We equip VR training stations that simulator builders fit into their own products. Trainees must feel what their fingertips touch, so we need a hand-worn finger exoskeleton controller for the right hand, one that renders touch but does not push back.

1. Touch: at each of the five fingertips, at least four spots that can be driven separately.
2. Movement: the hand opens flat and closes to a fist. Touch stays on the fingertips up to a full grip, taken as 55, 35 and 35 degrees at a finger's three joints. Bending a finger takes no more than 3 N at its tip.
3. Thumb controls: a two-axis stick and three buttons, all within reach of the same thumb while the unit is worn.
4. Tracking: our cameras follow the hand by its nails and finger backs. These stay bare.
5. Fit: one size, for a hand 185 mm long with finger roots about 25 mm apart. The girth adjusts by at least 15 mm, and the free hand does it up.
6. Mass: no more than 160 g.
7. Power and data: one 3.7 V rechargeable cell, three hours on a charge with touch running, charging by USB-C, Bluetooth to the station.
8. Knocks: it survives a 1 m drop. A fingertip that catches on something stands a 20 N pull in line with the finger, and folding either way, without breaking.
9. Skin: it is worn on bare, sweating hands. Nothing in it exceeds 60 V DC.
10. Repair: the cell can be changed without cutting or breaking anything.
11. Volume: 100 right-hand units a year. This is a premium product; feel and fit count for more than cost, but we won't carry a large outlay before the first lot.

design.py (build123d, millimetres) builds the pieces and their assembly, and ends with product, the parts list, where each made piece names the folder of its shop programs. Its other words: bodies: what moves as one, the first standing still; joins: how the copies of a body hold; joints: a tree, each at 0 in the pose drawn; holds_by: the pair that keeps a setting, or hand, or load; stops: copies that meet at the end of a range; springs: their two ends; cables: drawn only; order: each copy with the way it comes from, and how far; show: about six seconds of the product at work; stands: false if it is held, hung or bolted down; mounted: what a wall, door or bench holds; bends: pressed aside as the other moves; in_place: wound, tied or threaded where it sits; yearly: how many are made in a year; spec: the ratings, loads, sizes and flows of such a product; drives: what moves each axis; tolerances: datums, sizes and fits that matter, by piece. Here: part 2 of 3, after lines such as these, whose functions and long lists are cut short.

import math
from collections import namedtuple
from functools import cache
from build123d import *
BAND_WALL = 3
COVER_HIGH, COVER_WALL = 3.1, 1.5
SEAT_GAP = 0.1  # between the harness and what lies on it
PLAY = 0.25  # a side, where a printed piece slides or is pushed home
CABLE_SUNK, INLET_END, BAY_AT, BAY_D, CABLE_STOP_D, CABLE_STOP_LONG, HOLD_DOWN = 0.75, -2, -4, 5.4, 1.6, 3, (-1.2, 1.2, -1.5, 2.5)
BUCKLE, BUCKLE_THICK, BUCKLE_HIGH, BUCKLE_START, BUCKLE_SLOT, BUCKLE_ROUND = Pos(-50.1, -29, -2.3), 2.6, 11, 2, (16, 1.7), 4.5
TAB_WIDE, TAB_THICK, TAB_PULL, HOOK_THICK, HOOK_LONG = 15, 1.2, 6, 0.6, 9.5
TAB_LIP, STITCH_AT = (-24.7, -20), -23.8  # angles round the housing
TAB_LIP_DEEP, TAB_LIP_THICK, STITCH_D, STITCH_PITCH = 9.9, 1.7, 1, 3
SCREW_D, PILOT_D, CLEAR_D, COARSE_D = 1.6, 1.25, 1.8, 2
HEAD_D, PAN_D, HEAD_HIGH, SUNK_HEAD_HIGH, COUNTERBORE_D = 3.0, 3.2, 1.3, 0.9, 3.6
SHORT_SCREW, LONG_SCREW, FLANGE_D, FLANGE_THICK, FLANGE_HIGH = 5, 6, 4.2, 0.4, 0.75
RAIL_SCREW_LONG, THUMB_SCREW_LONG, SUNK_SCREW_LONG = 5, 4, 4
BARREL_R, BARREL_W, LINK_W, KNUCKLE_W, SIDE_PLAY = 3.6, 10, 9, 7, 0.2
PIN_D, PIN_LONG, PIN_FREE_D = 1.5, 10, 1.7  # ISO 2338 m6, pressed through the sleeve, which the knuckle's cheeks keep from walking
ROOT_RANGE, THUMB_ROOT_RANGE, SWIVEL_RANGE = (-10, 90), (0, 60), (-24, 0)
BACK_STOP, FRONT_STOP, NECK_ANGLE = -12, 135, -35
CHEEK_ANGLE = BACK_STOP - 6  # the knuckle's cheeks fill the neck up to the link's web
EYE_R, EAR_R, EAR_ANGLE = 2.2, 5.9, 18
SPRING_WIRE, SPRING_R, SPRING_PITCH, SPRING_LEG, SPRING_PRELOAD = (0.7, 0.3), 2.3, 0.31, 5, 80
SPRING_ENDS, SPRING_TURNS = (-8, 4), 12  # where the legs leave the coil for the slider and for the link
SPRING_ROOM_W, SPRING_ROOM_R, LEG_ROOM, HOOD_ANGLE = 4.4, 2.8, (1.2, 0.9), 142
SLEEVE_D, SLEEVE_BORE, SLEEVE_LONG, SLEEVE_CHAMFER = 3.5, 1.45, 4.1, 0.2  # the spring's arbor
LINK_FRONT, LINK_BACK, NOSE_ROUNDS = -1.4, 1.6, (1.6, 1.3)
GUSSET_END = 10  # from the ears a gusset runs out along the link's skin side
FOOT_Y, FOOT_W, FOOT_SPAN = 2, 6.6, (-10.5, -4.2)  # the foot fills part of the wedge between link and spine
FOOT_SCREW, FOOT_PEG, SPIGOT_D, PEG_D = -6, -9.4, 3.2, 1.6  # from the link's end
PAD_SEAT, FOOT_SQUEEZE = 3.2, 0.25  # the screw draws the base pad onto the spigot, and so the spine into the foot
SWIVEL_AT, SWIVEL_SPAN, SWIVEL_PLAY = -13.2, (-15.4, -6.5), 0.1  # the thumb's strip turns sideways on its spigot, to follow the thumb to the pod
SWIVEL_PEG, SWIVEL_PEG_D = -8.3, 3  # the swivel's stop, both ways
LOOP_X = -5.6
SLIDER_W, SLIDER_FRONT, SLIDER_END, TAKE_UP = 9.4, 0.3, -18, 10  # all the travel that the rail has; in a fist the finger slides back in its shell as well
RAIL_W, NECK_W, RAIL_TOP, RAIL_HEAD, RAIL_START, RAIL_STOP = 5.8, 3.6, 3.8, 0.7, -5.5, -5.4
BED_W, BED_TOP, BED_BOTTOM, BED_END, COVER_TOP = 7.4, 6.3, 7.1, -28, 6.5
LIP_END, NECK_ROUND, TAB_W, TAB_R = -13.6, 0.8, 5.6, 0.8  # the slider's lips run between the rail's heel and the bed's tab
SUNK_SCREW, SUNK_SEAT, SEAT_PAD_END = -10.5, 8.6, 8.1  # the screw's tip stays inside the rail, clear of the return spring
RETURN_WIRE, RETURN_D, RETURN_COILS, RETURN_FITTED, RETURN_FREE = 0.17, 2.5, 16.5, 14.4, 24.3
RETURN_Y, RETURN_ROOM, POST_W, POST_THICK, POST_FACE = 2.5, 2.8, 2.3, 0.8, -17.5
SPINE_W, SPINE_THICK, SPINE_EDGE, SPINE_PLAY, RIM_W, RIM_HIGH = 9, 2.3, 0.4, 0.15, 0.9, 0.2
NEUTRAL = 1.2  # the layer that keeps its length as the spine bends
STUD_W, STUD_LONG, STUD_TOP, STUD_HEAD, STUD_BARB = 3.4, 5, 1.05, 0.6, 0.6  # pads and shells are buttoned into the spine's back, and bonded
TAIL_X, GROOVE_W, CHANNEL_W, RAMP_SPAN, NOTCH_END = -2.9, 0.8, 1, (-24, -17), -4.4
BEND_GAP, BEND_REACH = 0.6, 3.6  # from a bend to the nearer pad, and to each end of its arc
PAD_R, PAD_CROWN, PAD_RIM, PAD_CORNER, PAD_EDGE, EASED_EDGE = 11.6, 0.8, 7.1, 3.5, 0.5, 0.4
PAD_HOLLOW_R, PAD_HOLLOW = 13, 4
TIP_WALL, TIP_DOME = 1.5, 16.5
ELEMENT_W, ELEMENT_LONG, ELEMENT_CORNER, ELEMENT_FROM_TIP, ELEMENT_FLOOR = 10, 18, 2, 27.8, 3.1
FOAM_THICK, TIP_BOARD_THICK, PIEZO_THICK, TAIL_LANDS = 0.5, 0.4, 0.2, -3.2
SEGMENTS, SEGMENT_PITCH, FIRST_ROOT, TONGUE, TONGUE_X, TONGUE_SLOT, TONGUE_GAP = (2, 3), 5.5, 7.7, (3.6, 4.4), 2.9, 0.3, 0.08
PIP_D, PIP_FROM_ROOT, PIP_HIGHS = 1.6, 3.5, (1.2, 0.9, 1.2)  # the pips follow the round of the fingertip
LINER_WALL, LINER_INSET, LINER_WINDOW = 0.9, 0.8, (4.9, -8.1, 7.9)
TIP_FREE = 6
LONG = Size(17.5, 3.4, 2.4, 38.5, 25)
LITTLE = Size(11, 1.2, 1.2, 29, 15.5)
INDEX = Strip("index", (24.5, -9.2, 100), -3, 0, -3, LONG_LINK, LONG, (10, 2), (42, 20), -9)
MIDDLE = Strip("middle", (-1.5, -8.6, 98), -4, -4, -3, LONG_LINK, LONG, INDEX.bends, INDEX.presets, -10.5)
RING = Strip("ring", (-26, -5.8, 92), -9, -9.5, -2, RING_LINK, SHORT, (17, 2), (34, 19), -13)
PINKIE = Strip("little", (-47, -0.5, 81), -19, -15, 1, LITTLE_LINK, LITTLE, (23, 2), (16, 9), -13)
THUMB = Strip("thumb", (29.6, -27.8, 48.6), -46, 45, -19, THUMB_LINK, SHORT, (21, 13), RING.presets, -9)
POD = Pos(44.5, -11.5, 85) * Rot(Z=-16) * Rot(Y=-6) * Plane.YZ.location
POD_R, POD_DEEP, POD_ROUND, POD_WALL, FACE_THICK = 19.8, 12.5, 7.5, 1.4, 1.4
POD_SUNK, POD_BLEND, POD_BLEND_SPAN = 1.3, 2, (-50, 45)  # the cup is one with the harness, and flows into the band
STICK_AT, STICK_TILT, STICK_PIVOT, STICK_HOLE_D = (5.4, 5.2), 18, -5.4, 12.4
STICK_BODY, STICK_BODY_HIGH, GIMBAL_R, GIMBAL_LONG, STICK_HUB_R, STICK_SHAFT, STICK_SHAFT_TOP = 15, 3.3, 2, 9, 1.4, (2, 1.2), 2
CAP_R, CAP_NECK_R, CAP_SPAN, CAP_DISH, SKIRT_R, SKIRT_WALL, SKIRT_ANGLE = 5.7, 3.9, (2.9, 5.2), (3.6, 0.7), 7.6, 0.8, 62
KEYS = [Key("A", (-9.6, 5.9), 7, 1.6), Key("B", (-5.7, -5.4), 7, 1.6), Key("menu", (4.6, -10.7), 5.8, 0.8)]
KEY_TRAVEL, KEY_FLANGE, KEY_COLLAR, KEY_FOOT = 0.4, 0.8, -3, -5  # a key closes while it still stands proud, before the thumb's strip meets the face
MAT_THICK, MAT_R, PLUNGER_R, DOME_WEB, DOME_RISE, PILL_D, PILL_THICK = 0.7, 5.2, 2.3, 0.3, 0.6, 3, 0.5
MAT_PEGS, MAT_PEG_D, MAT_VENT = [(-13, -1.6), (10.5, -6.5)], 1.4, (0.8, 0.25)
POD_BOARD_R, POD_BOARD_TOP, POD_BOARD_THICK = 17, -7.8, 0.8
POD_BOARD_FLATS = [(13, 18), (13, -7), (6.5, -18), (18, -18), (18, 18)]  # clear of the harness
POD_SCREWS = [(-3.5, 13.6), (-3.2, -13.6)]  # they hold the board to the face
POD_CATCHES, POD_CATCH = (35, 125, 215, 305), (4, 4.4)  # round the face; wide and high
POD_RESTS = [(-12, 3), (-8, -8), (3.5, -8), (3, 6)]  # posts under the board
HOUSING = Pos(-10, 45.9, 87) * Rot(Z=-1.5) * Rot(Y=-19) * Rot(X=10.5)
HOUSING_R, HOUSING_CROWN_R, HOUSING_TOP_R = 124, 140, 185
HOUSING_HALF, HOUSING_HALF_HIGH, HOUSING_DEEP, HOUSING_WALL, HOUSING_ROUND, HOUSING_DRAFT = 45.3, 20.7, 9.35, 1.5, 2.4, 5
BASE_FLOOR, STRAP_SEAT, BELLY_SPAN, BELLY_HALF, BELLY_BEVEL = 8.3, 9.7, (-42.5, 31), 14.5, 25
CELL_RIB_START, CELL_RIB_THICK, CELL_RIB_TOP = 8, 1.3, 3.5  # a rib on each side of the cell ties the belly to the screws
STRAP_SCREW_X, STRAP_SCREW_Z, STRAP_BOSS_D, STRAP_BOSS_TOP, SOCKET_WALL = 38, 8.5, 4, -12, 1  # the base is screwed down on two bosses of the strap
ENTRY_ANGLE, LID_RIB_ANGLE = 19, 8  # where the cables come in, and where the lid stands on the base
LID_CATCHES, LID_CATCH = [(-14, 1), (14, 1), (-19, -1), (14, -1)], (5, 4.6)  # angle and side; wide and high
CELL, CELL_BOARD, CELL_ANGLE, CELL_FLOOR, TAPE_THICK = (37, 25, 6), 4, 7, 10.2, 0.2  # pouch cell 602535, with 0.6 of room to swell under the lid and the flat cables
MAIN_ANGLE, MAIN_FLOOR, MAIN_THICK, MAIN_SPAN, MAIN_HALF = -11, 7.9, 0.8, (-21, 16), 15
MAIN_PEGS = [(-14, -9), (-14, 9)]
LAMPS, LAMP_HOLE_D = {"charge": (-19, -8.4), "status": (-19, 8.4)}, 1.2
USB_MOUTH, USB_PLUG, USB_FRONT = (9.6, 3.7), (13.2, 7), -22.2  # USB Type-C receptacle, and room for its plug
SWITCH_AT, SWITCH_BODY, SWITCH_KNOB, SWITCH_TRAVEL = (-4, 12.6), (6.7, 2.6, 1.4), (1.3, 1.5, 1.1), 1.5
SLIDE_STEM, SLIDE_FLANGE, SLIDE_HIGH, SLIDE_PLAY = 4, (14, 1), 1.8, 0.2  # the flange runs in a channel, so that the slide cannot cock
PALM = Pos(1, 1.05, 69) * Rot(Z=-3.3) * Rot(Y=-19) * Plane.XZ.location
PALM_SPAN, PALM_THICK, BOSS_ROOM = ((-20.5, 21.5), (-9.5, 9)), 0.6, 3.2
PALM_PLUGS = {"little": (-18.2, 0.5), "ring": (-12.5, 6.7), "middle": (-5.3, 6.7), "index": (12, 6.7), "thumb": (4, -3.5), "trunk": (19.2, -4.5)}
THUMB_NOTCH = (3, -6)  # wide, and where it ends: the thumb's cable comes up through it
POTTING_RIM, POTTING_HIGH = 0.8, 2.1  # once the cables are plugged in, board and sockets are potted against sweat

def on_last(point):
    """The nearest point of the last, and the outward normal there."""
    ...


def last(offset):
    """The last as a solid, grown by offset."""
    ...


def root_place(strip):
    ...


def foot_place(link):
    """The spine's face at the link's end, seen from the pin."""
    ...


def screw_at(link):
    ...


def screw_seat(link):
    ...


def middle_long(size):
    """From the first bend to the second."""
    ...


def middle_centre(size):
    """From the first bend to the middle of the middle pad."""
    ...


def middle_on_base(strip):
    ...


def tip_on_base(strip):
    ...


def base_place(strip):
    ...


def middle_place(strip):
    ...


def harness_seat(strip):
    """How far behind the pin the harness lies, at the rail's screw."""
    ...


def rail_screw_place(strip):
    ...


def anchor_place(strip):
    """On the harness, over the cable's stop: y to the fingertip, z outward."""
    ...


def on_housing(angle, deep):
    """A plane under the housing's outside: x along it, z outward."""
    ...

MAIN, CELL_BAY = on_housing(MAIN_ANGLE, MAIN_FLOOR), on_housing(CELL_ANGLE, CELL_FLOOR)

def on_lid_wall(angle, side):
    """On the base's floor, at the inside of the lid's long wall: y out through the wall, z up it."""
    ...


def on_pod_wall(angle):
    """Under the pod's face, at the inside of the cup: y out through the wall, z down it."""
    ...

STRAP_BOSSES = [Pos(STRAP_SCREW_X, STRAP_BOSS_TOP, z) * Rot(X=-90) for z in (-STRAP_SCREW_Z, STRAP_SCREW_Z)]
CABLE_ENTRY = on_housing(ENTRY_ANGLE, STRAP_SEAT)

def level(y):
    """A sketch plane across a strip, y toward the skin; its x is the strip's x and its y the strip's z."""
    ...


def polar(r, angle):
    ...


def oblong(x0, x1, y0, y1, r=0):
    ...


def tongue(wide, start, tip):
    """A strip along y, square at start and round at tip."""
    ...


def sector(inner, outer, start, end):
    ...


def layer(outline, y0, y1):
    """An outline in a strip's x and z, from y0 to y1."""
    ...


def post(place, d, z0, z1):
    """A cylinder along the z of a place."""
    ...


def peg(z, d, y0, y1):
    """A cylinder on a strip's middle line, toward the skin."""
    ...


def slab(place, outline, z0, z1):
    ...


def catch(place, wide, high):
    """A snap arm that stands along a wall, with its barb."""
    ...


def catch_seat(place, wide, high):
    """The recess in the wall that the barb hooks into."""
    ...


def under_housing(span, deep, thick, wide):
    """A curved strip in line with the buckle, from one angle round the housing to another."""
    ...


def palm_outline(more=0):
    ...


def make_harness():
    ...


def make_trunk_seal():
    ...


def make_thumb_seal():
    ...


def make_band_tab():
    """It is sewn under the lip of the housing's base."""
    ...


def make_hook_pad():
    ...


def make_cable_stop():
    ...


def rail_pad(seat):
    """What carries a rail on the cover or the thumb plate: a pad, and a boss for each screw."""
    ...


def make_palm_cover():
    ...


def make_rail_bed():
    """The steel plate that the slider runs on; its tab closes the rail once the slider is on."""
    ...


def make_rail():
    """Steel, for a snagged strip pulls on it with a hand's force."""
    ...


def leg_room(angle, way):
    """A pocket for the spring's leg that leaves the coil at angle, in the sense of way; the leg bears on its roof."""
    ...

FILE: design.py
def make_slider():
    back, under_head = BED_TOP - 0.1, RAIL_TOP + RAIL_HEAD + PLAY
    with BuildPart() as slider:
        extrude(level(SLIDER_FRONT) * oblong(-SLIDER_W / 2, SLIDER_W / 2, SLIDER_END, -BARREL_R - PLAY), SLIDER_FRONT - back)
        fillet([e for e in slider.edges() if e.center().Y < back - 0.1 and e.center().Z < -BARREL_R - 1], 0.7)
        with BuildSketch(Plane.YZ):  # the knuckle and its neck
            Circle(BARREL_R)
            Polygon((SLIDER_FRONT, 0), (SLIDER_FRONT, -BARREL_R - 1), (BARREL_R - 0.1, -BARREL_R - 1), (BARREL_R - 0.1, 0), align=None)
            add(sector(EYE_R, 2 * BARREL_R, CHEEK_ANGLE, FRONT_STOP), mode=Mode.SUBTRACT)
        extrude(amount=KNUCKLE_W / 2, both=True)
        with BuildSketch(Plane.YZ):  # the spring's room, and its way in along its leg
            Circle(SPRING_ROOM_R)
            add(sector(1, BARREL_R + 1, NECK_ANGLE, HOOD_ANGLE))
            add(Rot(Z=SPRING_ENDS[0]) * oblong(0.1 - SPRING_ROOM_R, 0, 0, BARREL_R))
        extrude(amount=SPRING_ROOM_W / 2, both=True, mode=Mode.SUBTRACT)
        add(leg_room(SPRING_ENDS[0], -1), mode=Mode.SUBTRACT)
        with BuildSketch(Plane.YZ):
            Circle(PIN_FREE_D / 2)
        extrude(amount=KNUCKLE_W, both=True, mode=Mode.SUBTRACT)
        wide, narrow = RAIL_W / 2 + PLAY, NECK_W / 2 + PLAY  # the T-slot, with a lip on each side
        add(layer(oblong(-wide, wide, SLIDER_END, -BARREL_R), RAIL_TOP - PLAY, back), mode=Mode.SUBTRACT)
        with BuildSketch(mode=Mode.PRIVATE) as horn:  # each wall runs on behind the barrel, to the back stop
            add(sector(BARREL_R + PLAY, 3 * BARREL_R, -80, BACK_STOP))
            add(oblong(RETURN_Y, back, -BARREL_R - 1, 0), mode=Mode.INTERSECT)
        for side in (-1, 1):
            add(slab(Plane.YZ.location, horn.sketch, side * wide, side * SLIDER_W / 2))
            with BuildPart() as lip:
                add(layer(oblong(side * narrow, side * wide, LIP_END, RAIL_STOP), under_head, back))
                fillet(min(lip.edges().group_by(Axis.Z)[0], key=lambda e: abs(e.center().X)), NECK_ROUND - 0.2)
                fillet(lip.edges().group_by(Axis.Z)[-1].sort_by(Axis.Y)[-1], TAB_R - 0.05)
        add(layer(oblong(-RETURN_ROOM / 2, RETURN_ROOM / 2, SLIDER_END, POST_FACE + RETURN_FITTED), RETURN_Y - RETURN_ROOM / 2, RAIL_TOP), mode=Mode.SUBTRACT)
    return slider.part


def make_return_spring():
    with BuildPart() as spring:
        with BuildSketch():
            Circle(RETURN_D / 2)
            Circle(RETURN_D / 2 - RETURN_WIRE, mode=Mode.SUBTRACT)
        extrude(amount=RETURN_FITTED)
    return spring.part


def link_way(link):
    """The cable's corners, from the spine's notch to the barrel's end."""
    return [(foot_place(link) * Pos(link.notch)).position, Vector(link.keeper), Vector(LOOP_X, 0, BARREL_R)]


def side_slot(start, end):
    """A slot for the cable, open toward -x."""
    along = end - start
    place = Plane(start, x_dir=along.cross(Vector(1, 0, 0)), z_dir=along).location
    return slab(place, tongue(CHANNEL_W, LINK_W / 2, -CHANNEL_W / 2), -0.3, along.length + 0.3)


def link_piece(strip):
    link = strip.link
    lean, foot, corners = Rot(X=link.lean), foot_place(link), link_way(link)
    fork, rail = KNUCKLE_W / 2 + SIDE_PLAY, RAIL_W / 2 + PLAY
    ear, web = BACK_STOP - link.span[0], FRONT_STOP - link.span[1]
    with BuildPart() as bar:
        with BuildSketch(Plane.YZ) as side:
            add(oblong(LINK_FRONT, LINK_BACK, 0, link.long))
            for corner, radius in zip((0, -1), NOSE_ROUNDS):
                fillet(side.vertices().group_by(Axis.Y)[-1].sort_by(Axis.X)[corner], radius)
        extrude(amount=LINK_W / 2, both=True)
        fillet([e for e in bar.edges() if abs(e.center().X) > LINK_W / 2 - 0.01 and e.center().Z > 1], 0.35)
    with BuildPart() as barrel:
        Cylinder(BARREL_R, BARREL_W, rotation=(0, 90, 0))
        fillet(barrel.edges().filter_by(GeomType.CIRCLE), 0.35)
    # A finger's spigot ends under the base pad, which the screw clamps. The thumb's passes through the pad, and the screw's flange only keeps it on.
    span, sole, spigot = (SWIVEL_SPAN, -SWIVEL_PLAY, screw_seat(link)) if link.swivels else (FOOT_SPAN, FOOT_SQUEEZE, SPINE_THICK)
    with BuildPart() as part:
        add([barrel.part, lean * bar.part])
        with BuildSketch(Plane.YZ.rotated((link.lean, 0, 0))):  # ears and gusset
            Polygon((0, 0), polar(EAR_R, ear - link.lean), polar(EAR_R, ear - link.lean + EAR_ANGLE), (LINK_BACK, GUSSET_END), (0, GUSSET_END), align=None)
        extrude(amount=LINK_W / 2, both=True)
        add(layer(oblong(-rail, rail, -EAR_R, GUSSET_END), RAIL_TOP - PLAY, EAR_R + 1), mode=Mode.SUBTRACT)
        add(foot * layer(oblong(-PAD_R, PAD_R, -strip.size.pad - PLAY, FOOT_SPAN[1]), -PLAY, PAD_RIM), mode=Mode.SUBTRACT)
        plan = oblong(-FOOT_W / 2, FOOT_W / 2, *span).face()
        loft([foot * (level(sole) * plan), lean * Pos(0, 0, link.long) * (level(LINK_BACK - 0.3) * plan)], ruled=True)
        with BuildSketch(Plane.YZ):  # the knuckle's room
            Circle(EYE_R + PLAY)
            add(sector(1, BARREL_R + PLAY, web, ear + 360))
        extrude(amount=fork, both=True, mode=Mode.SUBTRACT)
        with BuildSketch(Plane.YZ):
            Circle(SPRING_ROOM_R)
        extrude(amount=SPRING_ROOM_W / 2, both=True, mode=Mode.SUBTRACT)
        add(leg_room(SPRING_ENDS[1], 1), mode=Mode.SUBTRACT)
        for start, end in zip(corners, corners[1:]):
            add(side_slot(start, end), mode=Mode.SUBTRACT)
        add(foot * peg(screw_at(link), SPIGOT_D, -0.3, spigot))
        add(foot * (peg(SWIVEL_PEG, SWIVEL_PEG_D, -0.3, PAD_SEAT - 0.1) if link.swivels else peg(FOOT_PEG, PEG_D, -0.3, SPINE_THICK - 0.2)))
        add(foot * peg(screw_at(link), PILOT_D, PAD_SEAT - SHORT_SCREW - 0.5, PAD_RIM), mode=Mode.SUBTRACT)
        with BuildSketch(Plane.YZ):
            Circle(PIN_FREE_D / 2)
        extrude(amount=BARREL_W, both=True, mode=Mode.SUBTRACT)
    return part.part


def make_long_link():
    return link_piece(INDEX)


def make_ring_link():
    return link_piece(RING)


def make_little_link():
    return link_piece(PINKIE)


def make_thumb_link():
    return link_piece(THUMB)


def spring_angles():
    return SPRING_ENDS[0], SPRING_ENDS[1] + 360 * SPRING_TURNS


def spring_path():
    """The spring's centre line about z, which is the pin's axis."""
    start, end = spring_angles()
    high = SPRING_PITCH * (end - start) / 360
    coil = Rot(Z=start) * Edge.make_helix(SPRING_PITCH, high, SPRING_R, center=(0, 0, -high / 2))
    return Edge.make_line(coil @ 0 - coil % 0 * SPRING_LEG, coil @ 0), coil, Edge.make_line(coil @ 1, coil @ 1 + coil % 1 * SPRING_LEG)


def make_torsion_spring():
    with BuildPart() as spring:
        for stretch in spring_path():
            heading = stretch % 0
            with BuildSketch(Plane(stretch @ 0, x_dir=heading.cross(Vector(0, 0, 1)), z_dir=heading)):
                Rectangle(*SPRING_WIRE)
            sweep(path=stretch, is_frenet=stretch.geom_type != GeomType.LINE)
    return spring.part


def make_spring_sleeve():
    with BuildPart() as sleeve:
        Cylinder(SLEEVE_D / 2, SLEEVE_LONG)
        chamfer(sleeve.edges().filter_by(GeomType.CIRCLE), SLEEVE_CHAMFER)
        Hole(SLEEVE_BORE / 2)
    return sleeve.part


def make_hinge_pin():
    with BuildPart() as pin:
        Cylinder(PIN_D / 2, PIN_LONG, align=(Align.CENTER, Align.CENTER, Align.MIN))
        chamfer(pin.edges().filter_by(GeomType.CIRCLE), PIN_D / 10)
    return pin.part


# ---------------------------------------------------------------- Spine: one rubber band from the link to the fingertip
def spine_line(strip, y, start, end):
    """A line along the spine, y behind its face: start counts from the link's end, and end from the second bend."""
    middle, tip, long = middle_on_base(strip), tip_on_base(strip), middle_long(strip.size)
    stations = [(Location(), start), (Location(), BEND_GAP - BEND_REACH), (middle, BEND_REACH), (middle, long - BEND_REACH), (tip, BEND_REACH), (tip, end)]
    a, b, c, d, e, f = ((place * Pos(0, y, z)).position for place, z in stations)
    return Wire([Edge.make_line(a, b), Edge.make_tangent_arc(b, b - a, c), Edge.make_line(c, d), Edge.make_tangent_arc(d, d - c, e), Edge.make_line(e, f)])


def along_spine(strip, section, start, end):
    return Solid.sweep(Pos(0, 0, start) * section.face(), spine_line(strip, NEUTRAL, start, end))


def stud(z0, z1):
    """A long button with a lead-in on its head; the spine's pocket has the same shape."""
    with BuildPart() as button:
        with BuildSketch(level(STUD_TOP)), Locations((0, (z0 + z1) / 2)):
            SlotOverall(z1 - z0, STUD_W, rotation=90)
        extrude(amount=-STUD_HEAD)
        chamfer(button.faces().sort_by(Axis.Y)[0].edges(), STUD_HEAD / 2)
        with BuildSketch(level(STUD_TOP + STUD_HEAD)), Locations((0, (z0 + z1) / 2)):
            SlotOverall(z1 - z0 - 2 * STUD_BARB, STUD_W - 2 * STUD_BARB, rotation=90)
        extrude(amount=STUD_TOP + STUD_HEAD - SPINE_THICK)
    return button.part.solid()


def middle_stud(centre):
    return stud(centre - STUD_LONG / 2, centre + STUD_LONG / 2)


def tip_stud(size, bend_at):
    return stud(bend_at + TIP_FREE, bend_at + BEND_GAP + size.spine_on_tip - (SPINE_W - STUD_W) / 2)


def free_lengths(size):
    """What bends of the spine, before and behind the middle pad's stud."""
    centre = middle_centre(size)
    return BEND_GAP - FOOT_SPAN[1] + centre - STUD_LONG / 2, middle_long(size) - centre - STUD_LONG / 2 + TIP_FREE


def swivel_track(y0, y1):
    """The link's peg runs in an arc, whose ends stop the swivel."""
    radius = SWIVEL_PEG - SWIVEL_AT
    spare = math.degrees(SIDE_PLAY / radius)
    with BuildSketch() as arc:
        SlotArc(CenterArc((0, SWIVEL_AT), radius, 90 + SWIVEL_RANGE[0] + spare, SWIVEL_RANGE[1] - SWIVEL_RANGE[0] - 2 * spare), SWIVEL_PEG_D + 2 * SIDE_PLAY)
    return layer(arc.sketch, y0, y1)


def spine_blank(strip):
    """The spine with its back still plain. A rim runs round its face, but for where the link's foot lies."""
    start, end, field = -strip.size.pad, BEND_GAP + strip.size.spine_on_tip - SPINE_W / 2, SPINE_W / 2 - RIM_W
    with BuildSketch() as section:
        add(oblong(-SPINE_W / 2, SPINE_W / 2, 0, SPINE_THICK))
        fillet(section.vertices().group_by(Axis.Y)[0], SPINE_EDGE)
        add(oblong(-field, field, 0, RIM_HIGH), mode=Mode.SUBTRACT)
    with BuildPart() as spine:
        add(along_spine(strip, section.sketch, start, end))
        add(tip_on_base(strip) * Pos(0, 0, end) * Solid.revolve(section.face().split(Plane.YZ, keep=Keep.BOTTOM), 180, Axis.Y))
        add(layer(oblong(-field, field, start, FOOT_SPAN[1]), 0, RIM_HIGH))
        add(layer(oblong(-SPINE_W, TAIL_X + CHANNEL_W / 2, start - 1, NOTCH_END, 0.5), -1, PAD_RIM), mode=Mode.SUBTRACT)
        if strip.link.swivels:
            add([peg(SWIVEL_AT, SPIGOT_D + PLAY, 0, SPINE_THICK), swivel_track(0, SPINE_THICK)], mode=Mode.SUBTRACT)
        else:
            add([peg(FOOT_SCREW, SPIGOT_D, 0, SPINE_THICK), peg(FOOT_PEG, PEG_D, 0, SPINE_THICK)], mode=Mode.SUBTRACT)
    return spine.part


def spine_piece(strip):
    size, tip = strip.size, tip_on_base(strip)
    groove = Pos(TAIL_X, 0) * tongue(GROOVE_W, SPINE_THICK + 0.5, NEUTRAL - GROOVE_W / 2)
    with BuildPart() as spine:
        add(spine_blank(strip))
        add(along_spine(strip, groove, NOTCH_END - 1, BEND_GAP + size.tip + RAMP_SPAN[1] - 2), mode=Mode.SUBTRACT)
        add([middle_on_base(strip) * middle_stud(middle_centre(size)), tip * tip_stud(size, 0)], mode=Mode.SUBTRACT)
    return spine.part


def make_long_spine():
    return spine_piece(INDEX)


def make_ring_spine():
    return spine_piece(RING)


def make_little_spine():
    return spine_piece(PINKIE)


def make_thumb_spine():
    return spine_piece(THUMB)


# ---------------------------------------------------------------- Pads and fingertips
def pad_side(z0, z1):
    """A pad seen from the side, with its round corners."""
    return Plane.YZ * oblong(-2 * PAD_CORNER, PAD_RIM, z0, z1, PAD_CORNER)


def pad_piece(z0, z1):
    edge = SPINE_W / 2 + SPINE_PLAY
    with BuildPart() as pad:
        with BuildSketch(Plane.XY.offset(z0 - 1)):
            with Locations((0, PAD_CROWN + PAD_R)):
                Circle(PAD_R, align=Align.CENTER)
            with Locations((0, PAD_HOLLOW + PAD_HOLLOW_R)):
                Circle(PAD_HOLLOW_R, mode=Mode.SUBTRACT)
        extrude(amount=z1 - z0 + 2)
        extrude(pad_side(z0, z1), PAD_R + 1, both=True, mode=Mode.INTERSECT)
        fillet([e for e in pad.edges() if not (e.geom_type == GeomType.LINE and e.length < 5)], PAD_EDGE)
        add(layer(oblong(-edge, edge, z0 - 1, z1 + 1), 0, SPINE_THICK), mode=Mode.SUBTRACT)
    return pad.part


def base_pad(strip):
    """The screw's flat head is sunk in the pad, under the skin."""
    link = strip.link
    with BuildPart() as pad:
        add(pad_piece(-strip.size.pad, 0))
        add(peg(screw_at(link), FLANGE_D + 0.4, PAD_SEAT, PAD_RIM), mode=Mode.SUBTRACT)
        add(peg(screw_at(link), SPIGOT_D + PLAY if link.swivels else CLEAR_D, 0, PAD_SEAT), mode=Mode.SUBTRACT)
        if link.swivels:
            add(swivel_track(0, PAD_SEAT), mode=Mode.SUBTRACT)
    return pad.part


def middle_pad(size):
    with BuildPart() as pad:
        add([pad_piece(-size.pad / 2, size.pad / 2), middle_stud(0)])
    return pad.part


def make_base_pad():
    return base_pad(MIDDLE)


def make_index_base_pad():
    """Its corner is eased where it passes the pod's back in a fist, with the slider at its end"""
    in_fist = root_place(INDEX) * Pos(0, 0, -TAKE_UP) * Rot(X=ROOT_RANGE[1]) * foot_place(INDEX.link)
    with BuildPart() as pad:
        add(base_pad(INDEX))
        add(in_fist.inverse() * POD * pod_bowl(-PLAY, 0), mode=Mode.SUBTRACT)
        fillet(pad.edges(Select.NEW), EASED_EDGE)
    return pad.part


def make_little_base_pad():
    return base_pad(PINKIE)


def make_thumb_base_pad():
    return base_pad(THUMB)


def make_middle_pad():
    return middle_pad(LONG)


def make_little_middle_pad():
    return middle_pad(LITTLE)


def fingertip(wall, start):
    """The round of a fingertip, wall inside the shell's outside; the shell's apex is at z = 0."""
    axis = PAD_CROWN + PAD_R
    centre = -TIP_DOME * math.sqrt(1 - ((axis - PAD_RIM) / PAD_R) ** 2)
    with BuildPart() as form:
        with BuildSketch(Plane.XZ):
            with Locations((0, centre)):
                Ellipse(PAD_R - wall, TIP_DOME - wall)
            add(oblong(0, PAD_R, centre, centre + TIP_DOME + 1), mode=Mode.INTERSECT)
            add(oblong(0, PAD_R - wall, start, centre))
        revolve(axis=Axis.Z, revolution_arc=180)
    return Pos(0, axis, 0) * Rot(Z=180) * form.part.solid()


def element_outline(more=0):
    return oblong(-ELEMENT_W / 2 - more, ELEMENT_W / 2 + more, -ELEMENT_LONG / 2 - more, ELEMENT_LONG / 2 + more, ELEMENT_CORNER + more)


def element_room(top):
    return layer(Pos(0, ELEMENT_LONG / 2 - ELEMENT_FROM_TIP) * element_outline(0.15), ELEMENT_FLOOR, top)


def tip_shell(size):
    with BuildPart() as shell:
        add(fingertip(0, -size.tip - 1))
        add(fingertip(TIP_WALL, -size.tip - 2).split(level(ELEMENT_FLOOR), keep=Keep.BOTTOM), mode=Mode.SUBTRACT)
        extrude(pad_side(-size.tip, 10), PAD_R + 1, both=True, mode=Mode.INTERSECT)
        outside = fingertip(0, -size.tip - 1).shell()
        rim_edges = [e for e in shell.edges() if outside.distance_to(e @ 0.5) < 0.01 and (e @ 0.5).Y > PAD_RIM - 0.01 or outside.distance_to(e @ 0.5) < 0.01 and (e @ 0.5).Z < PAD_CORNER - size.tip]
        fillet(rim_edges, PAD_EDGE)
        add(layer(tongue(SPINE_W + 2 * SPINE_PLAY, -size.tip - 1, size.spine_on_tip - size.tip + SPINE_PLAY), 0, SPINE_THICK), mode=Mode.SUBTRACT)
        add(tip_stud(size, -size.tip - BEND_GAP))
        add(element_room(PAD_RIM), mode=Mode.SUBTRACT)
        add(layer(oblong(TAIL_X - CHANNEL_W / 2, TAIL_X + CHANNEL_W / 2, *RAMP_SPAN), 0, ELEMENT_FLOOR), mode=Mode.SUBTRACT)
    return shell.part


def make_tip_shell():
    return tip_shell(LONG)


def make_little_tip_shell():
    return tip_shell(LITTLE)


ELEMENT_TOP = ELEMENT_FLOOR + FOAM_THICK + TIP_BOARD_THICK + PIEZO_THICK


def liner_room(size):
    """The shell's hollow round the element, a bond line smaller. The liner laps the element's rim and leaves its tongues free."""
    start, (half, near, far) = LINER_INSET - size.tip, LINER_WINDOW
    with BuildPart() as room:
        add(fingertip(TIP_WALL + 0.03, start - 1))
        extrude(level(ELEMENT_FLOOR) * oblong(-PAD_R, PAD_R, start, 0), ELEMENT_FLOOR - PAD_RIM, mode=Mode.INTERSECT)
        add(element_room(ELEMENT_TOP), mode=Mode.SUBTRACT)
        add(layer(Pos(0, ELEMENT_LONG / 2 - ELEMENT_FROM_TIP) * oblong(-half, half, -far, -near, 1), ELEMENT_TOP, PAD_RIM), mode=Mode.SUBTRACT)
    return room.part


def tip_liner(size):
    start = LINER_INSET - size.tip
    with BuildPart() as liner:
        add(liner_room(size))
        extrude(pad_side(start, 10), PAD_R + 1, both=True, mode=Mode.INTERSECT)
        add(fingertip(TIP_WALL + LINER_WALL, start - 2).split(level(ELEMENT_TOP + LINER_WALL), keep=Keep.BOTTOM), mode=Mode.SUBTRACT)
    return liner.part


def make_tip_liner():
    return tip_liner(LONG)


def make_little_tip_liner():
    return tip_liner(LITTLE)


def foam_outline():
    """The foam has a bay where the cable is soldered under the board; bay and slot are potted with silicone, which grips the cable."""
    with BuildSketch() as outline:
        add(element_outline())
        add(oblong(-ELEMENT_W, 3.2, TAIL_LANDS - 1.4, TAIL_LANDS + 5.2, 1), mode=Mode.SUBTRACT)
    return outline.sketch


def make_tip_foam():
    with BuildPart() as foam:
        extrude(foam_outline(), FOAM_THICK)
    return foam.part


def make_tip_board():
    with BuildPart() as board:
        extrude(element_outline(), TIP_BOARD_THICK)
    return board.part

def tongue_roots():
    """Row by row from the wrist; the tongues point to the fingertip."""
    return [(side * TONGUE_X, FIRST_ROOT - row * SEGMENT_PITCH, row) for row in range(SEGMENTS[1]) for side in (-1, 1)]


def make_piezo_plate():
    wide, long = TONGUE
    with BuildPart() as plate:
        extrude(element_outline(-0.3), PIEZO_THICK)
        for x, y, row in tongue_roots():
            extrude(oblong(x - wide / 2 - TONGUE_SLOT, x + wide / 2 + TONGUE_SLOT, y - long - TONGUE_SLOT, y), PIEZO_THICK, mode=Mode.SUBTRACT)
            add(slab(Location(), oblong(x - wide / 2, x + wide / 2, y - long, y), TONGUE_GAP, PIEZO_THICK) & slab(Location(), element_outline(-0.3), 0, 1))
            add(post(Pos(x, y - PIP_FROM_ROOT), PIP_D, PIEZO_THICK, PIEZO_THICK + PIP_HIGHS[row]))
        fillet([e for e in plate.edges().filter_by(GeomType.CIRCLE) if e.center().Z > PIEZO_THICK + 0.5], 0.5)
    return plate.part


# ---------------------------------------------------------------- Pod
def pod_bowl(wall, top):
    """The pod's outside, wall further in."""
    with BuildPart() as bowl:
        with BuildSketch(Plane.XY.offset(wall - POD_DEEP)):
            Circle(POD_R - wall)
        extrude(amount=top + POD_DEEP - wall)
        fillet(bowl.edges().sort_by(Axis.Z)[0], POD_ROUND - wall)
    return bowl.part.solid()


def pod_cup():
    with BuildPart() as cup:
        add(pod_bowl(0, -FACE_THICK))
        add(pod_bowl(POD_WALL, 0), mode=Mode.SUBTRACT)
        add([post(Pos(at), 2, -POD_DEEP + POD_WALL / 2, POD_BOARD_TOP - POD_BOARD_THICK) for at in POD_RESTS])
        add([catch_seat(on_pod_wall(angle), *POD_CATCH) for angle in POD_CATCHES], mode=Mode.SUBTRACT)
    return cup.part.solid()


def pod_blend():
    """The fillet between the cup and the band, lofted through sections round the pod; it runs out at both ends."""
    start, end = POD_BLEND_SPAN
    sections = []
    for k in range(9):
        turn, size = Rot(Z=start + (end - start) * k / 8), POD_BLEND * min(1, 0.3 + 0.45 * min(k, 8 - k))
        on_cup = lambda z: POD_R - POD_ROUND + math.sqrt(POD_ROUND**2 - min(z + POD_DEEP - POD_ROUND, 0) ** 2)
        on_band = lambda r: band_height(turn, r)
        foot = min((-z / 10 for z in range(30, 115)), key=lambda z: abs(on_band(on_cup(z)) - z))
        upper, outer = (on_cup(foot + size) - 0.1, foot + size), (on_cup(foot) + size, on_band(on_cup(foot) + size) - 0.1)
        corner = Vector(on_cup(foot), foot)
        hollow, root = corner + ((Vector(upper) + Vector(outer)) / 2 - corner) * 0.6, corner - (0.5, 0.6)
        outline = Wire([Edge.make_three_point_arc(upper, hollow, outer), Edge.make_line(outer, root), Edge.make_line(root, upper)])
        sections.append(turn * (Plane.XZ * outline))
    return Solid.make_loft(sections)


def band_height(turn, r):
    """The z of the band's outside, at a radius of the pod."""
    z = -POD_DEEP / 2
    for _ in range(4):
        point = (POD * turn * Pos(r, 0, z)).position
        here, normal = on_last(point)
        z += (here - point).dot(normal) / Plane(POD).z_dir.dot(normal)
    return z


def make_pod_face():
    with BuildPart() as face:
        Cylinder(POD_R, FACE_THICK, align=(Align.CENTER, Align.CENTER, Align.MAX))
        fillet(face.edges().sort_by(Axis.Z)[-1], 1)
        with BuildSketch(Plane.XY.offset(-FACE_THICK)):  # the lip that centres it in the cup
            Circle(POD_R - POD_WALL - 0.2)
            Circle(POD_R - POD_WALL - 1.2, mode=Mode.SUBTRACT)
        extrude(amount=-1.2)
        chamfer(face.edges().group_by(Axis.Z)[0].sort_by(SortBy.RADIUS)[-1], 0.3)
        for place in map(on_pod_wall, POD_CATCHES):
            add(slab(place, oblong(-POD_CATCH[0] / 2 - 0.6, POD_CATCH[0] / 2 + 0.6, -2, 1), 0, 2), mode=Mode.SUBTRACT)
            add(catch(place, *POD_CATCH))
        for key in KEYS:
            add(post(Pos(key.at), key.d + 2 * PLAY + 1.8, KEY_COLLAR, -FACE_THICK))
            add(post(Pos(key.at), key.d + 2 * PLAY, KEY_COLLAR, 0), mode=Mode.SUBTRACT)
        add(post(Pos(STICK_AT), STICK_HOLE_D, -FACE_THICK, 0), mode=Mode.SUBTRACT)
        add(Pos(*STICK_AT, STICK_PIVOT) * Solid.make_sphere(SKIRT_R + PLAY, angle1=0), mode=Mode.SUBTRACT)  # room for the cap's skirt
        for at in POD_SCREWS:
            add(post(Pos(at), 3.8, POD_BOARD_TOP, -FACE_THICK))
            add(post(Pos(at), PILOT_D, POD_BOARD_TOP, POD_BOARD_TOP - POD_BOARD_THICK + LONG_SCREW + 0.6), mode=Mode.SUBTRACT)
        for at in MAT_PEGS:
            add(post(Pos(at), 2.6, POD_BOARD_TOP + MAT_THICK, -FACE_THICK))
            add(post(Pos(at), MAT_PEG_D, POD_BOARD_TOP + 0.1, POD_BOARD_TOP + MAT_THICK))
    return face.part


def button_piece(key):
    with BuildPart() as button:
        add(post(Location(), key.d, KEY_COLLAR, key.proud))
        fillet(button.edges().sort_by(Axis.Z)[-1], 0.5)
        add(post(Location(), key.d + 2 * KEY_FLANGE, KEY_COLLAR - KEY_FLANGE, KEY_COLLAR))
        add(post(Location(), 2 * PLUNGER_R + 0.6, KEY_FOOT, KEY_COLLAR - KEY_FLANGE))
    return button.part


def make_button():
    return button_piece(KEYS[0])


def make_menu_button():
    return button_piece(KEYS[2])


def mat_dome(inside):
    """A key's dome with its plunger, or the hollow under it; z = 0 is the board. The web leans at 45 degrees."""
    top, shoulder, neck = KEY_FOOT - POD_BOARD_TOP, KEY_TRAVEL + PILL_THICK, MAT_THICK + DOME_RISE
    foot, wall = PLUNGER_R + DOME_RISE, DOME_WEB * math.sqrt(2)
    with BuildPart() as dome:
        with BuildSketch(Plane.XZ):
            if inside:
                Polygon((0, 0), (foot - wall + 0.05, 0), (foot - wall, MAT_THICK), (PLUNGER_R - wall, neck), (PILL_D / 2 + 0.05, neck), (PILL_D / 2, shoulder), (0, shoulder), align=None)
            else:
                Polygon((0, 0), (foot, 0), (foot, MAT_THICK), (PLUNGER_R, neck), (PLUNGER_R - 0.05, top), (0, top), align=None)
        revolve(axis=Axis.Z)
        if inside:  # the air's way out
            extrude(Rot(Z=225) * oblong(PLUNGER_R, MAT_R + 0.2, -MAT_VENT[0] / 2, MAT_VENT[0] / 2), MAT_VENT[1], taper=10)
    return dome.part


def mat_outline():
    stops = [MAT_PEGS[0], *(key.at for key in KEYS), MAT_PEGS[1]]
    with BuildSketch() as outline:
        with Locations(*(key.at for key in KEYS)):
            Circle(MAT_R)
        for a, b in ((KEYS[0].at, KEYS[1].at), (KEYS[1].at, KEYS[2].at), (KEYS[1].at, stops[0]), (KEYS[2].at, stops[-1])):
            SlotCenterPoint((Vector(a) + Vector(b)) / 2, b, 5)
    return outline.sketch


def make_key_mat():
    with BuildPart() as mat:
        extrude(mat_outline(), MAT_THICK)
        with Locations(*(key.at for key in KEYS)):
            add(mat_dome(False))
            add(mat_dome(True), mode=Mode.SUBTRACT)
        for at in MAT_PEGS:
            add(post(Pos(at), MAT_PEG_D + 0.1, 0, MAT_THICK), mode=Mode.SUBTRACT)
    return mat.part


def make_contact_pill():
    with BuildPart() as pill:
        Cylinder(PILL_D / 2, PILL_THICK, align=(Align.CENTER, Align.CENTER, Align.MIN))
    return pill.part


def pod_board_outline():
    with BuildSketch() as outline:
        Circle(POD_BOARD_R)
        Polygon(*POD_BOARD_FLATS, align=None, mode=Mode.SUBTRACT)
    return outline.sketch


def make_pod_board():
    with BuildPart() as board:
        extrude(pod_board_outline(), POD_BOARD_THICK)
        with Locations(*POD_SCREWS):
            Hole(CLEAR_D / 2)
    return board.part


def make_stick_body():
    """The bought stick, in three parts; origin at the pivot."""
    with BuildPart() as body:
        extrude(Pos(0, 0, POD_BOARD_TOP - STICK_PIVOT) * oblong(-STICK_BODY / 2, STICK_BODY / 2, -STICK_BODY / 2, STICK_BODY / 2, 3), STICK_BODY_HIGH)
        Cylinder(GIMBAL_R + 0.03, GIMBAL_LONG + 0.06, rotation=(0, 90, 0), mode=Mode.SUBTRACT)
    return body.part


def make_stick_gimbal():
    with BuildPart() as gimbal:
        Cylinder(GIMBAL_R, GIMBAL_LONG, rotation=(0, 90, 0))
        with BuildSketch(Plane.XZ):
            Circle(STICK_HUB_R + 0.03)
            Polygon((-1.1, 0.3), (1.1, 0.3), (2, GIMBAL_R + 0.2), (-2, GIMBAL_R + 0.2), align=None)
        extrude(amount=STICK_SHAFT[1] / 2 + 0.03, both=True, mode=Mode.SUBTRACT)
    return gimbal.part


def make_stick_lever():
    with BuildPart() as lever:
        Cylinder(STICK_HUB_R, STICK_SHAFT[1], rotation=(90, 0, 0))
        with BuildSketch():
            Circle(STICK_SHAFT[0] / 2)
            Rectangle(STICK_SHAFT[0] + 1, STICK_SHAFT[1], mode=Mode.INTERSECT)
        extrude(amount=STICK_SHAFT_TOP - STICK_PIVOT)
    return lever.part


def make_stick_cap():
    """Origin at the pivot."""
    under, top = (z - STICK_PIVOT for z in CAP_SPAN)
    inner, stem = SKIRT_R - SKIRT_WALL, 2
    on_skirt = lambda r, x: (x, math.sqrt(r * r - x * x))
    hem = 90 - SKIRT_ANGLE
    with BuildPart() as cap:
        with BuildSketch(Plane.XZ) as section:
            with BuildLine():
                Polyline(on_skirt(inner, stem), (stem, 3.2), (0, 3.2), (0, top - CAP_DISH[1]))
                TangentArc((0, top - CAP_DISH[1]), (CAP_DISH[0], top), tangent=(1, 0))
                Polyline((CAP_DISH[0], top), (CAP_R, top - 0.3), (CAP_R, under), (CAP_NECK_R, under - 0.4), on_skirt(SKIRT_R, CAP_NECK_R))
                RadiusArc(on_skirt(SKIRT_R, CAP_NECK_R), polar(SKIRT_R, hem), SKIRT_R)
                Line(polar(SKIRT_R, hem), polar(inner, hem))
                RadiusArc(polar(inner, hem), on_skirt(inner, stem), -inner)
            make_face()
            fillet([v for v in section.vertices() if abs(v.X - CAP_R) < 0.01], 0.9)
            fillet([v for v in section.vertices() if abs(v.X - CAP_NECK_R) < 0.01], 0.5)
        revolve(axis=Axis.Z)
        with BuildSketch():  # pushed on the lever's flats; the skirt, 13.4 across, is captive under the face's 12.4 hole
            Circle(STICK_SHAFT[0] / 2 - 0.02)
            Rectangle(STICK_SHAFT[0], STICK_SHAFT[1] - 0.04, mode=Mode.INTERSECT)
        extrude(amount=STICK_SHAFT_TOP - STICK_PIVOT, mode=Mode.SUBTRACT)
    return cap.part


# ---------------------------------------------------------------- Back housing
def drum(deep):
    """All that lies more than deep under the housing's crown."""
    return Solid.make_cylinder(HOUSING_R - deep, 60, Plane((0, -HOUSING_R, -30), x_dir=(0, -1, 0)))


def housing_plan(inset, y):
    """The housing's outline at a height y; the ends lean in toward the outside."""
    half = HOUSING_HALF - inset - (y + 18) * math.tan(math.radians(HOUSING_DRAFT))
    top = HOUSING_HALF_HIGH - inset
    drop = HOUSING_TOP_R - math.sqrt(HOUSING_TOP_R**2 - half**2)
    with BuildSketch(level(y)) as plan:
        with BuildLine():
            Polyline((-half, top - drop), (-half, -top), (half, -top), (half, top - drop))
            ThreePointArc((half, top - drop), (0, top), (-half, top - drop))
        make_face()
        fillet(plan.vertices(), HOUSING_ROUND + 1 - inset)
    return plan.sketch.face()


def housing_prism(inset):
    return Solid.make_loft([housing_plan(inset, y).outer_wire() for y in (-26, 2)], ruled=True)


@cache
def housing_form(inset):
    """The housing's outside, inset further in, down to well under its rim."""
    with BuildPart() as form:
        with BuildSketch(Plane.XZ):
            with Locations((HOUSING_R - HOUSING_CROWN_R, 0)):
                Circle(HOUSING_CROWN_R - inset)
            add(oblong(HOUSING_R - 30, HOUSING_R + 1, -25, 25), mode=Mode.INTERSECT)
        revolve(axis=Axis.Z, revolution_arc=180)
    with BuildPart() as body:
        add(Pos(0, -HOUSING_R, 0) * form.part)
        add(housing_prism(inset), mode=Mode.INTERSECT)
        fillet(max(body.faces(), key=lambda f: f.center().Y).edges(), HOUSING_ROUND - inset)
    return body.part.solid()


def usb_notch(play, top, front=USB_FRONT - 5, bottom=-8):
    return slab(MAIN, oblong(front, MAIN_SPAN[0] - 0.1 - play, play - USB_PLUG[0] / 2, USB_PLUG[0] / 2 - play), bottom, top)


def slider_notch(play, top):
    x, y = SWITCH_AT
    half = SLIDE_STEM / 2 + SWITCH_TRAVEL / 2 + 2 * PLAY - play
    return slab(MAIN, oblong(x - half, x + half, MAIN_HALF + 3, HOUSING_HALF_HIGH + 3), -8, top)


def make_housing_lid():
    inside = housing_form(HOUSING_WALL / 2)
    with BuildPart() as lid:
        add(housing_form(0))
        add(drum(HOUSING_DEEP), mode=Mode.SUBTRACT)
        add(housing_form(HOUSING_WALL), mode=Mode.SUBTRACT)
        add(slab(MAIN, main_outline(PLAY), -3, MAIN_THICK + PLAY), mode=Mode.SUBTRACT)
        for at in MAIN_PEGS:  # these hold the board down on its pegs
            add(post(MAIN * Pos(at), 3.8, MAIN_THICK, 12) & inside)
            add(post(MAIN * Pos(at), COARSE_D, MAIN_THICK, MAIN_THICK + 1.5), mode=Mode.SUBTRACT)
        add(post(MAIN * Pos(MAIN_SPAN[1] - 2, 2 - MAIN_HALF), 2.4, MAIN_THICK, 12) & inside)
        for side in (-1, 1):
            add(slab(on_lid_wall(LID_RIB_ANGLE, side), oblong(-0.7, 0.7, -1.8, 1), 0, 9) & inside)
        add([catch_seat(on_lid_wall(*at), *LID_CATCH) for at in LID_CATCHES], mode=Mode.SUBTRACT)
        add([post(MAIN * Pos(*at, MAIN_THICK + 0.8) * Rot(Y=-90), LAMP_HOLE_D, 0, 8) for at in LAMPS.values()], mode=Mode.SUBTRACT)
        add(usb_notch(0, MAIN_THICK + USB_MOUTH[1]), mode=Mode.SUBTRACT)
        add(slab(MAIN, oblong(USB_FRONT, MAIN_SPAN[0] + 1.5, -USB_MOUTH[0] / 2, USB_MOUTH[0] / 2), 0, MAIN_THICK + USB_MOUTH[1] - 0.1), mode=Mode.SUBTRACT)
        add(slider_notch(0, MAIN_THICK + 2.15), mode=Mode.SUBTRACT)
    return lid.part


def make_housing_base():
    long, wide, _ = CELL
    walls = housing_prism(0) - drum(HOUSING_DEEP)
    with BuildPart() as base:
        add(drum(BASE_FLOOR) - drum(HOUSING_DEEP))
        add(housing_prism(HOUSING_WALL + PLAY), mode=Mode.INTERSECT)
        belly = layer(oblong(*BELLY_SPAN, -BELLY_HALF, BELLY_HALF, 3), -25, 0)  # it carries the band's line on, from the strap to the tab
        add((belly & drum(BASE_FLOOR + 0.5)) - drum(STRAP_SEAT + BAND_WALL))
        add(slab(on_housing(TAB_LIP[1], STRAP_SEAT + BAND_WALL) * Rot(Y=BELLY_BEVEL), oblong(-6, 1, -HOUSING_HALF_HIGH, HOUSING_HALF_HIGH), -5, 0), mode=Mode.SUBTRACT)
        heel = layer(oblong(BELLY_SPAN[1] - 4, BELLY_SPAN[1] + 2.6, -BELLY_HALF + 1, BELLY_HALF - 1), -20, 0)  # under the cell's far end
        add((heel & drum(BASE_FLOOR + 0.5)) - drum(STRAP_SEAT - 0.08))
        add(usb_notch(PLAY, MAIN_THICK + (USB_MOUTH[1] - USB_PLUG[1]) / 2 - 0.2) & walls)
        add(usb_notch(PLAY, MAIN_THICK + USB_MOUTH[1] - PLAY, USB_FRONT, -2))  # the panel round the socket
        add(slab(MAIN, oblong(USB_FRONT - 1, MAIN_SPAN[0], -USB_MOUTH[0] / 2, USB_MOUTH[0] / 2), MAIN_THICK - PLAY, 6), mode=Mode.SUBTRACT)
        add(slider_notch(PLAY, MAIN_THICK - 0.2) & walls)
        add(under_housing(TAB_LIP, TAB_LIP_DEEP, TAB_LIP_THICK, BUCKLE_SLOT[0] - 2 * PLAY))
        add(under_housing(TAB_LIP, TAB_LIP_DEEP + TAB_LIP_THICK, 2 * TAB_THICK, BUCKLE_SLOT[0]), mode=Mode.SUBTRACT)
        stitches = Pos(0, 0, BUCKLE.position.Z) * on_housing(STITCH_AT, TAB_LIP_DEEP)
        add([post(stitches * Pos(0, k * STITCH_PITCH), STITCH_D, -TAB_LIP_THICK - 1, 0.2) for k in range(-2, 3)], mode=Mode.SUBTRACT)
        floor = drum(HOUSING_DEEP - 0.3)
        for side in (-1, 1):
            with BuildSketch(mode=Mode.PRIVATE) as rib:
                add(oblong(CELL_RIB_START, STRAP_SCREW_X, side * (BELLY_HALF - CELL_RIB_THICK), side * BELLY_HALF))
                add(oblong(STRAP_SCREW_X - 2, STRAP_SCREW_X + 2, side * STRAP_SCREW_Z, side * BELLY_HALF))
            add((layer(rib.sketch, -20, 0) & drum(CELL_RIB_TOP)) - floor)
        for top in STRAP_BOSSES:
            add(post(top, STRAP_BOSS_D + 2 * SIDE_PLAY + 2 * SOCKET_WALL, -7, SOCKET_WALL) - floor)
            add([post(top, STRAP_BOSS_D + 2 * SIDE_PLAY, -8, 0), post(top, CLEAR_D, 0, 2), post(top, STRAP_BOSS_D + 1, SOCKET_WALL, 5)], mode=Mode.SUBTRACT)
        for at in MAIN_PEGS:
            add([post(MAIN * Pos(at), 3.8, -1.9, 0), post(MAIN * Pos(at), PEG_D, 0, MAIN_THICK + 1)])
        for y in (-MAIN_HALF + 2, MAIN_HALF - 2):  # rests under the board's other end
            add(post(MAIN * Pos(MAIN_SPAN[1] - 2, y), 2.4, -2, 0))
        add([catch(on_lid_wall(*at), *LID_CATCH) for at in LID_CATCHES])
        wall, reach = HOUSING_HALF_HIGH - HOUSING_WALL, (SLIDE_FLANGE[0] + SWITCH_TRAVEL) / 2
        back = wall - SLIDE_FLANGE[1] - 2 * SLIDE_PLAY
        channel = MAIN * Pos(SWITCH_AT[0], 0)  # a ledge under the slide's flange, and a rib behind each of its wings
        add(slab(channel, oblong(-reach, reach, back - 1, wall - PLAY), -3, MAIN_THICK - SLIDE_PLAY) - floor)
        for side in (-1, 1):
            add(slab(channel, oblong(side * (SLIDE_STEM + SWITCH_TRAVEL + 1) / 2, side * reach, back - 1, back), 0, MAIN_THICK + SLIDE_HIGH))
        add(slab(CELL_BAY, oblong(-long / 2 - 0.5, long / 2 + 0.5, -wide / 2 - 0.5, wide / 2 + 0.5, 1), 0, 5), mode=Mode.SUBTRACT)
        add(slab(CABLE_ENTRY, oblong(-1.3, 1.3, -3, 3, 0.5), -1, 4), mode=Mode.SUBTRACT)
    return base.part


def make_power_slide():
    """The thumb piece, forked over the power switch's knob and captive behind the wall; origin at the knob's root on the board."""
    w, long, high = SWITCH_KNOB
    reach = HOUSING_HALF_HIGH - SWITCH_AT[1] - SWITCH_BODY[1] / 2
    with BuildPart() as slide:
        front = reach - HOUSING_WALL - SLIDE_PLAY
        extrude(oblong(-SLIDE_STEM / 2, SLIDE_STEM / 2, 0.2, reach + 0.5, 0.4), SLIDE_HIGH)
        extrude(oblong(-SLIDE_FLANGE[0] / 2, SLIDE_FLANGE[0] / 2, front - SLIDE_FLANGE[1], front, 0.3), SLIDE_HIGH)
        extrude(oblong(-w / 2 - 0.15, w / 2 + 0.15, 0, long + PLAY), SLIDE_HIGH, mode=Mode.SUBTRACT)
    return slide.part


def make_switch_body():
    w, long, high = SWITCH_BODY
    with BuildPart() as body:
        extrude(oblong(-w / 2, w / 2, -long / 2, long / 2), high)
        travel = (SWITCH_KNOB[0] + SWITCH_TRAVEL) / 2
        extrude(Pos(0, 0, 0.12) * oblong(-travel, travel, 0, long / 2), SWITCH_KNOB[2] + 0.06, mode=Mode.SUBTRACT)
        extrude(Pos(0, 0, 0.12) * oblong(-travel - 0.6, travel + 0.6, -0.8, 0), SWITCH_KNOB[2] + 0.06, mode=Mode.SUBTRACT)
    return body.part


def make_switch_knob():
    w, long, high = SWITCH_KNOB
    with BuildPart() as knob:
        extrude(Pos(0, 0, 0.15) * oblong(-w / 2, w / 2, -0.1, SWITCH_BODY[1] / 2 + long), high)
        extrude(Pos(0, 0, 0.15) * oblong(-w / 2 - 0.5, w / 2 + 0.5, -0.77, -0.03), high)
    return knob.part


def main_outline(more=0):
    return oblong(MAIN_SPAN[0] - more, MAIN_SPAN[1] + more, -MAIN_HALF - more, MAIN_HALF + more, 3 + more)


def make_main_board():
    with BuildPart() as board:
        extrude(main_outline(), MAIN_THICK)
        with Locations(*MAIN_PEGS):
            Hole(CLEAR_D / 2)
    return board.part


def round_bosses(more, room):
    """The palm board's outline, grown by more, passes the screw bosses of the middle and ring rails."""
    with BuildSketch() as outline:
        add(palm_outline(more))
        for strip in (MIDDLE, RING):
            x, y, _ = (PALM.inverse() * rail_screw_place(strip)).position
            with Locations((round(x, 1), round(y, 1) + BOSS_ROOM)):
                SlotCenterToCenter(2 * BOSS_ROOM, 2 * room, rotation=90, mode=Mode.SUBTRACT)
    return outline.sketch


def palm_board_outline():
    with BuildSketch() as outline:
        add(round_bosses(0, BOSS_ROOM))
        add(Pos(PALM_PLUGS["thumb"][0], 0) * tongue(THUMB_NOTCH[0], PALM_SPAN[1][0] - 1, THUMB_NOTCH[1]), mode=Mode.SUBTRACT)
    return outline.sketch


def make_palm_board():
    with BuildPart() as board:
        extrude(palm_board_outline(), PALM_THICK)
    return board.part


def make_palm_potting():
    """It fills the board's pocket, and covers the parts, the sockets and the cables' ends."""
    with BuildPart() as potting:
        extrude(round_bosses(POTTING_RIM, BOSS_ROOM - 0.3), POTTING_HIGH)
        add(PALM.inverse() * last(COVER_HIGH - COVER_WALL - SEAT_GAP), mode=Mode.INTERSECT)
        add(PALM.inverse() * root_place(RING) * rail_pad(harness_seat(RING)), mode=Mode.SUBTRACT)
        extrude(palm_board_outline(), PALM_THICK, mode=Mode.SUBTRACT)
    return potting.part


def make_cell():
    long, wide, thick = CELL
    with BuildPart() as cell:
        extrude(oblong(CELL_BOARD - long / 2, long / 2, -wide / 2, wide / 2), thick)
        fillet(cell.edges().filter_by(Axis.X), 0.3 * thick)
    return cell.part


def make_cell_protection():
    long, wide, thick = CELL
    with BuildPart() as tape:
        extrude(Pos(0, 0, 0.1 * thick) * oblong(-long / 2, CELL_BOARD - long / 2, 0.75 - wide / 2, wide / 2 - 0.75), 0.8 * thick)
        fillet(tape.edges().filter_by(Axis.Y), 0.7)
    return tape.part


def cell_tape_outline():
    return oblong(-12, 16, -9, 9, 1)


def make_cell_tape():
    with BuildPart() as tape:
        extrude(cell_tape_outline(), TAPE_THICK)
    return tape.part


def screw_piece(long, head, point):
    """A cross-recessed screw from its head's outline; point is (radius, length) of its lead."""
    top = head[-1][1]
    with BuildPart() as screw:
        with BuildSketch(Plane.XZ):
            Polygon((0, -long), (point[0], -long), (SCREW_D / 2, point[1] - long), *head, (0, top), align=None)
        revolve(axis=Axis.Z)
        with BuildSketch(Plane.XY.offset(top)):
            Rectangle(1.6, 0.4)
            Rectangle(0.4, 1.6)
        extrude(amount=-0.7, mode=Mode.SUBTRACT)
    return screw.part


def tapping_screw(long):
    return screw_piece(long, [(SCREW_D / 2, 0), (HEAD_D / 2, 0), (HEAD_D / 2, 0.75), (1.05, HEAD_HIGH)], (0.15, 0.8 * SCREW_D))


def pan_screw(long):
    """ISO 7045."""
    return screw_piece(long, [(SCREW_D / 2, 0), (PAN_D / 2, 0), (PAN_D / 2, 0.6), (1, HEAD_HIGH)], (0.6, 0.2))


def make_sunk_screw():
    """ISO 7046; origin on top of the head."""
    return screw_piece(SUNK_SCREW_LONG, [(SCREW_D / 2, -SUNK_HEAD_HIGH), (HEAD_D / 2, (HEAD_D - SCREW_D) / 2 - SUNK_HEAD_HIGH), (HEAD_D / 2, 0)], (0.6, 0.2))


def make_rail_screw():
    return pan_screw(RAIL_SCREW_LONG)


def make_thumb_screw():
    return pan_screw(THUMB_SCREW_LONG)


def make_pad_screw():
    head = [(SCREW_D / 2, 0), (FLANGE_D / 2, 0), (FLANGE_D / 2, FLANGE_THICK), (1.05, FLANGE_HIGH)]
    return screw_piece(SHORT_SCREW, head, (0.15, 0.8 * SCREW_D))


def make_long_screw():
    return tapping_screw(LONG_SCREW)


# ---------------------------------------------------------------- Where the small pieces stand
LONG_STRIPS, FULL_STRIPS = [INDEX, MIDDLE], [INDEX, MIDDLE, RING, THUMB]
FLIP = Rot(X=180)
STICK = POD * Pos(*STICK_AT, STICK_PIVOT)
SWITCH = HOUSING * MAIN * Pos(*SWITCH_AT, MAIN_THICK)
SWITCH_ON = SWITCH * Pos(-SWITCH_TRAVEL / 2, 0, 0)
CELL_PLACE = HOUSING * CELL_BAY * Pos(0, 0, TAPE_THICK)
POD_SCREW_PLACES = [POD * Pos(*at, POD_BOARD_TOP - POD_BOARD_THICK) * FLIP for at in POD_SCREWS]
HOUSING_SCREW_PLACES = [HOUSING * top * Pos(0, 0, SOCKET_WALL) for top in STRAP_BOSSES]


def return_spring_place(strip):
    return root_place(strip) * Pos(0, RETURN_Y, POST_FACE)


def pin_place(strip):
    return root_place(strip) * Plane.YZ.location


def pad_screw_place(strip):
    return base_place(strip) * Pos(0, screw_seat(strip.link), screw_at(strip.link)) * Rot(X=-90)


def sunk_screw_place(strip):
    return root_place(strip) * Pos(0, SUNK_SEAT, SUNK_SCREW) * Rot(X=-90)


def cable_stop_place(strip):
    return anchor_place(strip) * Pos(0, 0, -CABLE_SUNK) * Rot(X=90)


def middle_pad_place(strip):
    return middle_place(strip) * Pos(0, 0, middle_centre(strip.size))


if __name__ == "__main__":
    bed, rail, slider, return_spring = make_rail_bed(), make_rail(), make_slider(), make_return_spring()
    pin, sleeve, spring, long_link = make_hinge_pin(), make_spring_sleeve(), make_torsion_spring(), make_long_link()
    long_spine, cable_stop = make_long_spine(), make_cable_stop()
    first_pad, second_pad, shell, liner = make_base_pad(), make_middle_pad(), make_tip_shell(), make_tip_liner()
    foam, tip_board, piezo_plate = make_tip_foam(), make_tip_board(), make_piezo_plate()
    button, contact_pill = make_button(), make_contact_pill()
    pad_screw, long_screw, rail_screw, sunk_screw = make_pad_screw(), make_long_screw(), make_rail_screw(), make_sunk_screw()
    assembly = Compound(children=[
        Location() * make_harness(),  # Harness-1
        Location() * make_trunk_seal(),  # Trunk seal-1
        Location() * make_thumb_seal(),  # Thumb seal-1
        HOUSING * make_band_tab(),  # Band tab-1
        HOUSING * BUCKLE * make_hook_pad(),  # Hook pad-1
        Location() * make_palm_cover(),  # Palm cover-1
